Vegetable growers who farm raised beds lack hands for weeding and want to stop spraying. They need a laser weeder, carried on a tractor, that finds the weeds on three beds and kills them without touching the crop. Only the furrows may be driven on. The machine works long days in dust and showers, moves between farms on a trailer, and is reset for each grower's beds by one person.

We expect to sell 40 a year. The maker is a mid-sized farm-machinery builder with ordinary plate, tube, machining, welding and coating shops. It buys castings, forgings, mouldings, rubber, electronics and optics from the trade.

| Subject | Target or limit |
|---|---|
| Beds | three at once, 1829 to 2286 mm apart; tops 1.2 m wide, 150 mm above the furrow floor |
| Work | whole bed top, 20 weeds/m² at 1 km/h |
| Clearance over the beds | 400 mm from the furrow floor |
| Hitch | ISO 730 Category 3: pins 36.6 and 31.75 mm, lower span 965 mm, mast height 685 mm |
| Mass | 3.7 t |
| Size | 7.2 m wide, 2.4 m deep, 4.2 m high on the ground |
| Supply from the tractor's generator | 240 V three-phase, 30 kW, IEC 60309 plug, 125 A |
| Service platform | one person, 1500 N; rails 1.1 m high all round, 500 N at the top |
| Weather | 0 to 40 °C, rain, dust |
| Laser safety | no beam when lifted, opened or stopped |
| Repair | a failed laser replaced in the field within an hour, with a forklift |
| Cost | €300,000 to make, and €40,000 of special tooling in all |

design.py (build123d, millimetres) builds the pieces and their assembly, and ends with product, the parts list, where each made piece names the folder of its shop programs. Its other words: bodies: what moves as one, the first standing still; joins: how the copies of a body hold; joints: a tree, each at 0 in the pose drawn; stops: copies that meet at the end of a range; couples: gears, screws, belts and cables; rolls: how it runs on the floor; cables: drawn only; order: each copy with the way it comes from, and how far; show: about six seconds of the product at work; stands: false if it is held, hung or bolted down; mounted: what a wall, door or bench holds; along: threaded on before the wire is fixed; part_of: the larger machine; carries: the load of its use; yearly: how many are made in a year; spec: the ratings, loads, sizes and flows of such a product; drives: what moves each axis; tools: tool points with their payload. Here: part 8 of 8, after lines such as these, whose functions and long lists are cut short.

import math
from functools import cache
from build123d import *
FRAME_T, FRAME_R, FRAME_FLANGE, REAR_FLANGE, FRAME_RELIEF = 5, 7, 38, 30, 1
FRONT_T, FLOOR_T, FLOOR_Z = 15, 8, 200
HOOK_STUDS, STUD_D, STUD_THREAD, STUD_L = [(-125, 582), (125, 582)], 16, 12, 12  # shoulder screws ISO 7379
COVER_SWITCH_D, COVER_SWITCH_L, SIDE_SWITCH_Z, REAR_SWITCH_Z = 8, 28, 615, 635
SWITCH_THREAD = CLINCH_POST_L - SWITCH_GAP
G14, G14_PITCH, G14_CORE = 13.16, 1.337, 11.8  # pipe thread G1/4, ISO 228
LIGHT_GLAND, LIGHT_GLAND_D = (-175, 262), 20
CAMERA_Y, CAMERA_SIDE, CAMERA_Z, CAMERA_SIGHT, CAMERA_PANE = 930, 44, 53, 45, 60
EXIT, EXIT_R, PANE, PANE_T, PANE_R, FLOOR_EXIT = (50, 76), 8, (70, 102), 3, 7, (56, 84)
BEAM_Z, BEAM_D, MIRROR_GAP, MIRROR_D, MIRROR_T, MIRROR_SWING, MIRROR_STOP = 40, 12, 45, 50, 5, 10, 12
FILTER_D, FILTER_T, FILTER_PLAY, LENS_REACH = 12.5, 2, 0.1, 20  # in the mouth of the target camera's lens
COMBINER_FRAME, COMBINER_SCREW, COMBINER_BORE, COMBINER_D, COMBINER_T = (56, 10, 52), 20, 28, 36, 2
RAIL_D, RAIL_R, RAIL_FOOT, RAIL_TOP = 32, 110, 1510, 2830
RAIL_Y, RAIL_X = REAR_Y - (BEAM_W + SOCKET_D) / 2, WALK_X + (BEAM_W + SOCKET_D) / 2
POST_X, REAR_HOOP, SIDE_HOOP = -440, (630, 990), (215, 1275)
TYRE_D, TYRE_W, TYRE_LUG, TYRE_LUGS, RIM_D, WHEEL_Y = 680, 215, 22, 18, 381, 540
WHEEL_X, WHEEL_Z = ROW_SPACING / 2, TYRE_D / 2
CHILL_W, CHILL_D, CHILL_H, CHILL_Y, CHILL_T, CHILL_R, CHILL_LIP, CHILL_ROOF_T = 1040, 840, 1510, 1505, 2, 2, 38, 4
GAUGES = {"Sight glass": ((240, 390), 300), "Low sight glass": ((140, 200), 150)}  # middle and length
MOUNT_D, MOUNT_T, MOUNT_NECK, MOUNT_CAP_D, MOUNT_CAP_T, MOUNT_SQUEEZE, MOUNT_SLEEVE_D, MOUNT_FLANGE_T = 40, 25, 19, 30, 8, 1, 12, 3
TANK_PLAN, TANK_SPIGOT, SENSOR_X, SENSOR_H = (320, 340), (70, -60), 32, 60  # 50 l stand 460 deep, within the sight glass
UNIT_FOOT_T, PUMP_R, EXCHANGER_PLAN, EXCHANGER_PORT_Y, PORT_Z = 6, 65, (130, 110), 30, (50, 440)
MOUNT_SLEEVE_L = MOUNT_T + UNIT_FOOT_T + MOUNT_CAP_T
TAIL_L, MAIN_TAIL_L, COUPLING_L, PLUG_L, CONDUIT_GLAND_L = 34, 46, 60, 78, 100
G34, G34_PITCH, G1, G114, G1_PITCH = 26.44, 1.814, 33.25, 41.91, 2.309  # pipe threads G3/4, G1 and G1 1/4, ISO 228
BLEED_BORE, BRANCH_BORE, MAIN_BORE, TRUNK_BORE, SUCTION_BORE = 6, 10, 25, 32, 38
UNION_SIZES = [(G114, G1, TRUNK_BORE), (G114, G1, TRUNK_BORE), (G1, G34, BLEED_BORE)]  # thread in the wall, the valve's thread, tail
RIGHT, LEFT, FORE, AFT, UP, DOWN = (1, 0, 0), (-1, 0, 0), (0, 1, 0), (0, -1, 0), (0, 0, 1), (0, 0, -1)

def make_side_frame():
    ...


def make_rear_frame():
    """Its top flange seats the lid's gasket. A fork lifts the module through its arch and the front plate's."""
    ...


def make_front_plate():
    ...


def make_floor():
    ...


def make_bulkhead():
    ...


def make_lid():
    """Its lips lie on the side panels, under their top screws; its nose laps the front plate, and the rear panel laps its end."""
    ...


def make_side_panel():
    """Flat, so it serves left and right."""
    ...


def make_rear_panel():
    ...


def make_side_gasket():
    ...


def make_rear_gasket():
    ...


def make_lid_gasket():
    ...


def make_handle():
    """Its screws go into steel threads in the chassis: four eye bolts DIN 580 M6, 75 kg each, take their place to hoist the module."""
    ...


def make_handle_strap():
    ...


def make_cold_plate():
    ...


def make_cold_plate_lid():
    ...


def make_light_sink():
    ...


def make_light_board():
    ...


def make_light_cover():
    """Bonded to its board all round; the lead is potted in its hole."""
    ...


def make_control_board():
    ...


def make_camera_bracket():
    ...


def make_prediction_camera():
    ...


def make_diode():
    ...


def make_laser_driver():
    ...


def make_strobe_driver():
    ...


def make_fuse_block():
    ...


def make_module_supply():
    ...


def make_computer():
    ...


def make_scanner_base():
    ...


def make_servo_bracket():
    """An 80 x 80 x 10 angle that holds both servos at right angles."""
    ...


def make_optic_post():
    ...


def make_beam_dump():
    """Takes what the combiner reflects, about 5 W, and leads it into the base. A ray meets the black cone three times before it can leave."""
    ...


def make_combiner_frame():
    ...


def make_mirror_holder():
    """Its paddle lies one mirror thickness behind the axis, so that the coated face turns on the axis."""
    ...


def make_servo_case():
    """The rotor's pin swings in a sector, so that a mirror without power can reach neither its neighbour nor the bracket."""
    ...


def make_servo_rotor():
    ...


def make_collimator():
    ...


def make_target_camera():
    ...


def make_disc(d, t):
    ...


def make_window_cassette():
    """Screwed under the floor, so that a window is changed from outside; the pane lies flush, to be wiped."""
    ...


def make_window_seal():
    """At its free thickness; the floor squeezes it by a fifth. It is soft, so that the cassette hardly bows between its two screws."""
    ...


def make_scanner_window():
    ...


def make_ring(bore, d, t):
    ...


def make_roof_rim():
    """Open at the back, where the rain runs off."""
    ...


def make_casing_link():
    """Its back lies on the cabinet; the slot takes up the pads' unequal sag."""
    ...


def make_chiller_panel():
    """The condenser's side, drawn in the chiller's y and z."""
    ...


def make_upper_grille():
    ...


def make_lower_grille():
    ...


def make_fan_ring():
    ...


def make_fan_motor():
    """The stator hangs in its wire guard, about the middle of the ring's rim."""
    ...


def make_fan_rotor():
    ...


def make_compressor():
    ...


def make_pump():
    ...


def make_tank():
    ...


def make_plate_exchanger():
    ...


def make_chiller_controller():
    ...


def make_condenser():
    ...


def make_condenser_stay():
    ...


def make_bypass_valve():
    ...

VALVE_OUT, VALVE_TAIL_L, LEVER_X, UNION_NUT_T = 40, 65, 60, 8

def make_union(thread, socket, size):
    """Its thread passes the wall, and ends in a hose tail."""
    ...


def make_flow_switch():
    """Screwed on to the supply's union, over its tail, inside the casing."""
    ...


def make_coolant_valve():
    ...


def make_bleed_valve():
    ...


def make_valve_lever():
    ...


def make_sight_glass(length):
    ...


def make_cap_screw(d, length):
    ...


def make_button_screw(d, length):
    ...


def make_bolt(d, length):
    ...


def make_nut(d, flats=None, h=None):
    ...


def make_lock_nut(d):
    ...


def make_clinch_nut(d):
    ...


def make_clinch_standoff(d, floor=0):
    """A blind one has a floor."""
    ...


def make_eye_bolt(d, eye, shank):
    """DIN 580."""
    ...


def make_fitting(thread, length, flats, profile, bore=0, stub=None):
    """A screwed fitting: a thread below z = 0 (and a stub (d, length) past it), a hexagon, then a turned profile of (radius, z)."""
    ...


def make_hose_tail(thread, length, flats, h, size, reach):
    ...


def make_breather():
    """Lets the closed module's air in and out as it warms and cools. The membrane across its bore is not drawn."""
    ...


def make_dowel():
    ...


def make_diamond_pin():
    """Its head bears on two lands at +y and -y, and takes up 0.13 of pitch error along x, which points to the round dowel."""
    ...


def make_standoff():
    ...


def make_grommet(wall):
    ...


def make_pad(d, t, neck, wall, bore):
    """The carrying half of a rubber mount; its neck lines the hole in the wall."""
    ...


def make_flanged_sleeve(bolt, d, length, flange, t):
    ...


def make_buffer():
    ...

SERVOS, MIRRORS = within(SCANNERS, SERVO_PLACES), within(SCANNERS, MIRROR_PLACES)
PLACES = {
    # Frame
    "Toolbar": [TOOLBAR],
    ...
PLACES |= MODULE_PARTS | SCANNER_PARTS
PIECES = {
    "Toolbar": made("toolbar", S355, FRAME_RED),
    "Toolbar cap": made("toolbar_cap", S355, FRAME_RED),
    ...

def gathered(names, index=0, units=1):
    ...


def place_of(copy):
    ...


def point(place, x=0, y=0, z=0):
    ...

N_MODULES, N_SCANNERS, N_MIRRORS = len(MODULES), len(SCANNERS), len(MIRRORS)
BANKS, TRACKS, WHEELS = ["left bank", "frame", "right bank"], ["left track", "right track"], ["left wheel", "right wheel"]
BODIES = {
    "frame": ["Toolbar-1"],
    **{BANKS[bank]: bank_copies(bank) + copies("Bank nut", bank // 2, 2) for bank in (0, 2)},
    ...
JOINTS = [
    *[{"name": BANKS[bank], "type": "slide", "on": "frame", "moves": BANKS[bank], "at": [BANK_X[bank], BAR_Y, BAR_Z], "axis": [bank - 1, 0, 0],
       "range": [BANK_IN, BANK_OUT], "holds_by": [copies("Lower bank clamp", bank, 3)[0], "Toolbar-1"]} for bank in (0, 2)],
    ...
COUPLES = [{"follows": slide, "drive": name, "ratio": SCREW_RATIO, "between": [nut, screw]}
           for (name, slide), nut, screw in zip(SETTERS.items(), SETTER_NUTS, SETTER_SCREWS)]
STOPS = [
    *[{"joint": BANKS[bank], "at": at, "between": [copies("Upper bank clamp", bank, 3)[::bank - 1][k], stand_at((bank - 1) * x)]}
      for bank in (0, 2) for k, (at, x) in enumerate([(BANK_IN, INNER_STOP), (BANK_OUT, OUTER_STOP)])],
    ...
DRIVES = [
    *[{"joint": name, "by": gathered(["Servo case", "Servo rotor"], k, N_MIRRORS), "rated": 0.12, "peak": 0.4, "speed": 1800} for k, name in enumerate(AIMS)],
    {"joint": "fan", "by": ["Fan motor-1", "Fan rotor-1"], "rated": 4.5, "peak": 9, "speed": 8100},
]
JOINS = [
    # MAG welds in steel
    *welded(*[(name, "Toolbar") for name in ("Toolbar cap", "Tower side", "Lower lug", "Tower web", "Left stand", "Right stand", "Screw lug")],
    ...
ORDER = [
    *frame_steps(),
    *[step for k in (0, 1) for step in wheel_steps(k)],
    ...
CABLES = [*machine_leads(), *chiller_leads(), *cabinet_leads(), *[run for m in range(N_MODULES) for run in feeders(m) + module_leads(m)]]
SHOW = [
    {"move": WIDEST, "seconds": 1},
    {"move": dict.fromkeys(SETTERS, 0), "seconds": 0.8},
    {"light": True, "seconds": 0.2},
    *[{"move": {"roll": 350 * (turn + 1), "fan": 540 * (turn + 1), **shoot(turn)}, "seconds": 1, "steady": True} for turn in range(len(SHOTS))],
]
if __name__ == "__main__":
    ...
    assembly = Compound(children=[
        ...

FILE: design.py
        *[at * make_roof_rim() for at in PLACES["Roof rim"]],  # Roof rim
        *[at * make_casing_link() for at in PLACES["Casing link"]],  # Casing link
        *[at * make_bolt(8, 16) for at in PLACES["Link bolt"]],  # Link bolt
        *[at * make_button_screw(5, 10) for at in PLACES["Wall screw"]],  # Wall screw
        *[at * make_clinch_nut(5) for at in PLACES["Wall nut"]],  # Wall nut
        *[at * make_button_screw(5, 10) for at in PLACES["Casing screw"]],  # Casing screw
        *[at * make_chiller_panel() for at in PLACES["Chiller panel"]],  # Chiller panel
        *[at * make_button_screw(5, 10) for at in PLACES["Chiller panel screw"]],  # Chiller panel screw
        *[at * make_clinch_nut(5) for at in PLACES["Chiller panel nut"]],  # Chiller panel nut
        *[at * make_upper_grille() for at in PLACES["Upper grille"]],  # Upper grille
        *[at * make_lower_grille() for at in PLACES["Lower grille"]],  # Lower grille
        *[at * make_button_screw(5, 10) for at in PLACES["Grille screw"]],  # Grille screw
        *[at * make_clinch_nut(5) for at in PLACES["Grille nut"]],  # Grille nut
        *[at * make_eye_bolt(10, 45, 17) for at in PLACES["Chiller eye"]],  # Chiller eye
        *[at * make_nut(10) for at in PLACES["Chiller eye nut"]],  # Chiller eye nut
        *[at * make_grommet(CHILL_ROOF_T) for at in PLACES["Roof grommet"]],  # Roof grommet
        *[at * make_fan_ring() for at in PLACES["Fan ring"]],  # Fan ring
        *[at * make_fan_motor() for at in PLACES["Fan motor"]],  # Fan motor
        *[at * make_fan_rotor() for at in PLACES["Fan rotor"]],  # Fan rotor
        *[at * make_button_screw(6, 16) for at in PLACES["Fan screw"]],  # Fan screw
        *[at * make_lock_nut(6) for at in PLACES["Fan nut"]],  # Fan nut
        *[at * make_button_screw(6, 10) for at in PLACES["Chiller earth screw"]],  # Chiller earth screw
        *[at * make_compressor() for at in PLACES["Compressor"]],  # Compressor
        *[at * make_pad(MOUNT_D, MOUNT_T, MOUNT_NECK, UNIT_FOOT_T, MOUNT_SLEEVE_D) for at in PLACES["Compressor pad"]],  # Compressor pad
        *[at * make_ring(MOUNT_SLEEVE_D, MOUNT_CAP_D, MOUNT_CAP_T + MOUNT_SQUEEZE) for at in PLACES["Compressor rebound pad"]],  # Compressor rebound pad
        *[at * make_flanged_sleeve(8, MOUNT_SLEEVE_D, MOUNT_SLEEVE_L, MOUNT_CAP_D, MOUNT_FLANGE_T) for at in PLACES["Compressor sleeve"]],  # Compressor sleeve
        *[at * make_bolt(8, 50) for at in PLACES["Compressor bolt"]],  # Compressor bolt
        *[at * make_pump() for at in PLACES["Pump"]],  # Pump
        *[at * make_tank() for at in PLACES["Tank"]],  # Tank
        *[at * make_plate_exchanger() for at in PLACES["Plate exchanger"]],  # Plate exchanger
        *[at * make_chiller_controller() for at in PLACES["Chiller controller"]],  # Chiller controller
        *[at * make_condenser() for at in PLACES["Condenser"]],  # Condenser
        *[at * make_condenser_stay() for at in PLACES["Condenser stay"]],  # Condenser stay
        *[at * make_button_screw(8, 16) for at in PLACES["Stay screw"]],  # Stay screw
        *[at * make_bypass_valve() for at in PLACES["Bypass valve"]],  # Bypass valve
        *[at * make_fitting(G14, 10, 19, ((8, 8), (14, 10), (14, SENSOR_H))) for at in PLACES["Pressure switch"]],  # Pressure switch
        *[at * make_fitting(G14, 10, 19, ((7, 8), (7, SENSOR_H))) for at in PLACES["Temperature probe"]],  # Temperature probe
        *[at * make_flow_switch() for at in PLACES["Flow switch"]],  # Flow switch
        *[at * make_cap_screw(8, 16) for at in PLACES["Chiller unit screw"]],  # Chiller unit screw
        *[at * make_union(*UNION_SIZES[0]) for at in PLACES["Union"]],  # Union
        *[at * make_nut(G114, 50, UNION_NUT_T) for at in PLACES["Union nut"]],  # Union nut
        *[at * make_union(*UNION_SIZES[2]) for at in PLACES["Bleed union"]],  # Bleed union
        *[at * make_nut(G1, 41, UNION_NUT_T) for at in PLACES["Bleed union nut"]],  # Bleed union nut
        *[at * make_coolant_valve() for at in PLACES["Coolant valve"]],  # Coolant valve
        *[at * make_valve_lever() for at in PLACES["Coolant lever"]],  # Coolant lever
        *[at * make_bleed_valve() for at in PLACES["Bleed valve"]],  # Bleed valve
        *[at * make_valve_lever() for at in PLACES["Bleed lever"]],  # Bleed lever
        *[at * make_fitting(25, 10, 30, ((14, 7), (14, 26), (11, 32)), 17) for at in PLACES["Chiller gland"]],  # Chiller gland
        *[at * make_nut(25, 32, 6) for at in PLACES["Chiller gland nut"]],  # Chiller gland nut
        *[at * make_sight_glass(GAUGES["Sight glass"][1]) for at in PLACES["Sight glass"]],  # Sight glass
        *[at * make_sight_glass(GAUGES["Low sight glass"][1]) for at in PLACES["Low sight glass"]],  # Low sight glass
        *[at * make_button_screw(5, 10) for at in PLACES["Sight glass screw"]],  # Sight glass screw
        *[at * make_clinch_nut(5) for at in PLACES["Sight glass nut"]],  # Sight glass nut
        *[at * make_buffer() for at in PLACES["Buffer"]],  # Buffer
        *[at * make_ring(10.5, 50, 3) for at in PLACES["Buffer washer"]],  # Buffer washer
        *[at * make_bolt(10, 30) for at in PLACES["Buffer bolt"]],  # Buffer bolt
        *[at * make_floor() for at in PLACES["Floor"]],  # Floor
        *[at * make_side_frame() for at in PLACES["Side frame"]],  # Side frame
        *[at * make_rear_frame() for at in PLACES["Rear frame"]],  # Rear frame
        *[at * make_front_plate() for at in PLACES["Front plate"]],  # Front plate
        *[at * make_bulkhead() for at in PLACES["Bulkhead"]],  # Bulkhead
        *[at * make_clinch_standoff(5) for at in PLACES["Side standoff"]],  # Side standoff
        *[at * make_clinch_standoff(6) for at in PLACES["Lifting standoff"]],  # Lifting standoff
        *[at * make_clinch_standoff(6, 3) for at in PLACES["Blind standoff"]],  # Blind standoff
        *[at * make_clinch_standoff(5) for at in PLACES["Rear standoff"]],  # Rear standoff
        *[at * make_button_screw(5, 10) for at in PLACES["Skirt screw"]],  # Skirt screw
        *[at * make_lid() for at in PLACES["Lid"]],  # Lid
        *[at * make_side_panel() for at in PLACES["Side panel"]],  # Side panel
        *[at * make_side_gasket() for at in PLACES["Side gasket"]],  # Side gasket
        *[at * make_lid_gasket() for at in PLACES["Lid gasket"]],  # Lid gasket
        *[at * make_rear_gasket() for at in PLACES["Rear gasket"]],  # Rear gasket
        *[at * make_fitting(COVER_SWITCH_D, SWITCH_THREAD, 13, ((4, 4), (4, COVER_SWITCH_L))) for at in PLACES["Cover switch"]],  # Cover switch
        *[at * make_fitting(COVER_SWITCH_D, SWITCH_THREAD, 13, ((4, 4), (4, COVER_SWITCH_L))) for at in PLACES["Window switch"]],  # Window switch
        *[at * make_fitting(STUD_THREAD, 18, 0, ((STUD_D / 2, STUD_L), (12, STUD_L), (12, STUD_L + 11))) for at in PLACES["Hook stud"]],  # Hook stud
        *[at * make_button_screw(5, 10) for at in PLACES["Skin screw"]],  # Skin screw
        *[at * make_rear_panel() for at in PLACES["Rear panel"]],  # Rear panel
        *[at * make_button_screw(5, 10) for at in PLACES["Rear panel screw"]],  # Rear panel screw
        *[at * make_handle() for at in PLACES["Handle"]],  # Handle
        *[at * make_handle_strap() for at in PLACES["Handle strap"]],  # Handle strap
        *[at * make_button_screw(6, 12) for at in PLACES["Handle screw"]],  # Handle screw
        *[at * make_button_screw(5, 12) for at in PLACES["Tie screw"]],  # Tie screw
        *[at * make_bolt(10, 25) for at in PLACES["Module bolt"]],  # Module bolt
        *[at * make_button_screw(5, 10) for at in PLACES["Module earth screw"]],  # Module earth screw
        *[at * make_fitting(25, FRONT_T, 36, ((16, 8), (22, 8), (22, 55), (14, 62), (12, PLUG_L)), stub=(22, 8)) for at in PLACES["Module plug"]],  # Module plug
        *[at * make_fitting(16, FRONT_T, 22, ((9, 10), (12, 10), (12, 42), (5, 42), (5, COUPLING_L)), 7, (10, 20)) for at in PLACES["Coupling"]],  # Coupling
        *[at * make_fitting(12, FRAME_T, 0, ((9, 3), (5, 7)), stub=(10, 18)) for at in PLACES["Status lamp"]],  # Status lamp
        *[at * make_fitting(LIGHT_GLAND_D, 8, 24, ((11, 6), (11, 21), (9, 26)), 14) for at in PLACES["Light gland"]],  # Light gland
        *[at * make_breather() for at in PLACES["Breather"]],  # Breather
        *[at * make_strobe_driver() for at in PLACES["Strobe driver"]],  # Strobe driver
        *[at * make_cap_screw(4, 10) for at in PLACES["Strobe screw"]],  # Strobe screw
        *[at * make_light_sink() for at in PLACES["Light sink"]],  # Light sink
        *[at * make_light_board() for at in PLACES["Light board"]],  # Light board
        *[at * make_light_cover() for at in PLACES["Light cover"]],  # Light cover
        *[at * make_cap_screw(4, 60) for at in PLACES["Light screw"]],  # Light screw
        *[at * make_standoff() for at in PLACES["Standoff"]],  # Standoff
        *[at * make_control_board() for at in PLACES["Control board"]],  # Control board
        *[at * make_cap_screw(3, 6) for at in PLACES["Board screw"]],  # Board screw
        *[at * make_disc(CAMERA_PANE, PANE_T) for at in PLACES["Camera window"]],  # Camera window
        *[at * make_prediction_camera() for at in PLACES["Prediction camera"]],  # Prediction camera
        *[at * make_camera_bracket() for at in PLACES["Camera bracket"]],  # Camera bracket
        *[at * make_cap_screw(4, 10) for at in PLACES["Camera screw"]],  # Camera screw
        *[at * make_cap_screw(5, 12) for at in PLACES["Bracket screw"]],  # Bracket screw
        *[at * make_cold_plate() for at in PLACES["Cold plate"]],  # Cold plate
        *[at * make_cold_plate_lid() for at in PLACES["Cold plate lid"]],  # Cold plate lid
        *[at * make_cap_screw(6, 30) for at in PLACES["Cold plate screw"]],  # Cold plate screw
        *[at * make_hose_tail(G14, 10, 17, 8, BRANCH_BORE, TAIL_L) for at in PLACES["Cold plate tail"]],  # Cold plate tail
        *[at * make_diode() for at in PLACES["Diode laser"]],  # Diode laser
        *[at * make_cap_screw(3, 8) for at in PLACES["Diode screw"]],  # Diode screw
        *[at * make_laser_driver() for at in PLACES["Laser driver"]],  # Laser driver
        *[at * make_module_supply() for at in PLACES["Module supply"]],  # Module supply
        *[at * make_computer() for at in PLACES["Computer"]],  # Computer
        *[at * make_fuse_block() for at in PLACES["Fuse block"]],  # Fuse block
        *[at * make_cap_screw(4, 10) for at in PLACES["Unit screw"]],  # Unit screw
        *[at * make_cap_screw(6, 25) for at in PLACES["Scanner screw"]],  # Scanner screw
        *[at * make_window_cassette() for at in PLACES["Window cassette"]],  # Window cassette
        *[at * make_window_seal() for at in PLACES["Window seal"]],  # Window seal
        *[at * make_cap_screw(4, 12) for at in PLACES["Cassette screw"]],  # Cassette screw
        *[at * make_dowel() for at in PLACES["Base dowel"]],  # Base dowel
        *[at * make_diamond_pin() for at in PLACES["Diamond pin"]],  # Diamond pin
        *[at * make_beam_dump() for at in PLACES["Beam dump"]],  # Beam dump
        *[at * make_scanner_base() for at in PLACES["Scanner base"]],  # Scanner base
        *[at * make_scanner_window() for at in PLACES["Scanner window"]],  # Scanner window
        *[at * make_servo_bracket() for at in PLACES["Servo bracket"]],  # Servo bracket
        *[at * make_cap_screw(5, 16) for at in PLACES["Servo bracket screw"]],  # Servo bracket screw
        *[at * make_servo_case() for at in PLACES["Servo case"]],  # Servo case
        *[at * make_servo_rotor() for at in PLACES["Servo rotor"]],  # Servo rotor
        *[at * make_cap_screw(4, 16) for at in PLACES["Servo screw"]],  # Servo screw
        *[at * make_mirror_holder() for at in PLACES["Mirror holder"]],  # Mirror holder
        *[at * make_disc(MIRROR_D, MIRROR_T) for at in PLACES["Mirror"]],  # Mirror
        *[at * make_disc(4, 8) for at in PLACES["Holder set screw"]],  # Holder set screw
        *[at * make_combiner_frame() for at in PLACES["Combiner frame"]],  # Combiner frame
        *[at * make_disc(COMBINER_D, COMBINER_T) for at in PLACES["Combiner"]],  # Combiner
        *[at * make_optic_post() for at in PLACES["Optic post"]],  # Optic post
        *[at * make_cap_screw(4, 14) for at in PLACES["Post screw"]],  # Post screw
        *[at * make_disc(4, 8) for at in PLACES["Post set screw"]],  # Post set screw
        *[at * make_collimator() for at in PLACES["Collimator"]],  # Collimator
        *[at * make_target_camera() for at in PLACES["Target camera"]],  # Target camera
        *[at * make_disc(FILTER_D, FILTER_T) for at in PLACES["Camera filter"]],  # Camera filter
    ])

product = {
    "name": "Laser weeder, twelve modules",
    "yearly": 40,
    "pieces": PIECES,
    "bodies": BODIES,
    "joins": JOINS,
    "joints": JOINTS,
    "stops": STOPS,
    "couples": COUPLES,
    "drives": DRIVES,
    "tools": [{"on": f"Mirror-{k + 1}", "at": point(MIRRORS[k]), "payload_kg": 0} for k in range(1, N_MIRRORS, 2)],
    "rolls": {"along": FORE, "wheels": [[name, f"Tyre-{k + 1}"] for k, name in enumerate(WHEELS)]},
    # 240 V three-phase, 76 A at full load: the tractor's generator, 125 A inlet in its terminal box, a cord (cores 35 mm2) in conduit, gripped at
    #   both ends, 100 A main breaker with residual-current trip. Earth goes to a stud in the terminal box and to the terminal strip, and by leads
    #   of their own to cabinet, door, frame, every module and the chiller's base, and from there to studs on its welded casing, wall, panel and hatch.
    #   Through two contactors in series and a 100 A comb busbar: six 16 A breakers, terminal strip, six connectors, a hybrid cable to each
    #   module's plug and supply (7 A); and a 32 A breaker for the chiller (outlet, plug, controller, which starts compressor 16 A, pump 4 A and
    #   fan 3 A). Unswitched: one 16 A breaker for the cabinet's cooler, the control supply, the dish's supply (56 V 3 A) and both contactors'
    #   coils (280 VA each to pull in, 2.3 A together).
    # 24 V 20 A, control supply, through 4 A electronic fuses: both safety relays, network switch, main computer, router.
    #   Safety relay 1, two channels: its inputs are the four stop buttons (cab pendant, platform, both ends of the toolbar) and the pendant's reset;
    #   its outputs are both contactors' fail-safe control inputs (15 mA each), and their mirror contacts are in its reset loop. A stop takes the
    #   power from every laser, servo and chiller motor, until it is reset.
    #   Safety relay 2, two channels: its inputs are relay 1, the pendant's laser key, the height switch on each wheel leg, which opens once the
    #   wheel is 100 off the ground, and the chiller's flow switch (through the controller's terminals and the signal plug). It lights the emission
    #   lamp, and feeds the interlock pairs of every hybrid cable. In a module these pass the five cover switches (lid, sides, rear) and both window switches, and end on both
    #   laser drivers' interlock inputs: lifted, opened, locked or without flow, no laser has current, whatever the software asks.
    #   The main computer counts both wheel sensors, and sends the ground travel to the modules through the switch and the Ethernet link in each
    #   hybrid cable. The router has both antennas, and the dish through its supply.
    # 48 V 35 A, module supply, through the fuse block: two laser drivers (15 A fuses; 11 A in; 27 V 19 A to a diode by two 4 mm2 leads; each reads
    #   its diode's thermistor and trips at 50 C), the computer (7.5 A fuse; 5 A), which feeds and reads the three cameras over their data cables,
    #   and the strobe driver (2 A fuse; 20 A for 150 us, 100 times a second, to each of four light boards; a trigger lead to each camera).
    # 24 V 10 A, module supply: the control board. It fuses the four servos (1.5 A peak each; the driver and encoder are in the servo, one cable
    #   with supply and CAN) and its two small outputs, fires the laser drivers, triggers the strobe driver and lights the status lamp.
    # Glycol at 25 C, 8 l/min to each cold plate: it takes 1.1 kW out of the closed module, and holds the diodes near 40 C. The chiller's controller
    #   holds it there by the probe in the evaporator's outlet, the hot-gas bypass and the compressor, and trips on the pressure and level switches.
    "cables": CABLES,
    "order": ORDER,
    "show": SHOW,
    "carries": [{"on": [tread], "newtons": 1500} for tread in gathered(["Rear tread", "Side tread"])],
    "stands": False,
    "mounted": ["Lower pin-1", "Lower pin-2", "Top pin-1"],
    "part_of": "tractor",
    "spec": {"grams": 3277000, "size": [None, 2160, None], "volts": 240, "watts": 30000,
             "loads": [{"on": "Rope post-1", "newtons": 500, "way": AFT, "at": [POST_X, RAIL_Y, RAIL_TOP]},
                       {"on": "Spindle-2", "newtons": 13500, "way": UP, "at": [WHEEL_X, WHEEL_Y, WHEEL_Z]},
                       {"on": "Rim-2", "newtons": 6750, "way": RIGHT, "at": [WHEEL_X, WHEEL_Y, 0]}],
             "flows": [{"of": "glycol", "bar": 4, "bore": 6, "in": point(place_of("Cold plate tail-1"), z=TAIL_L - 2), "out": point(place_of("Cold plate tail-2"), z=TAIL_L - 2)}]},
}
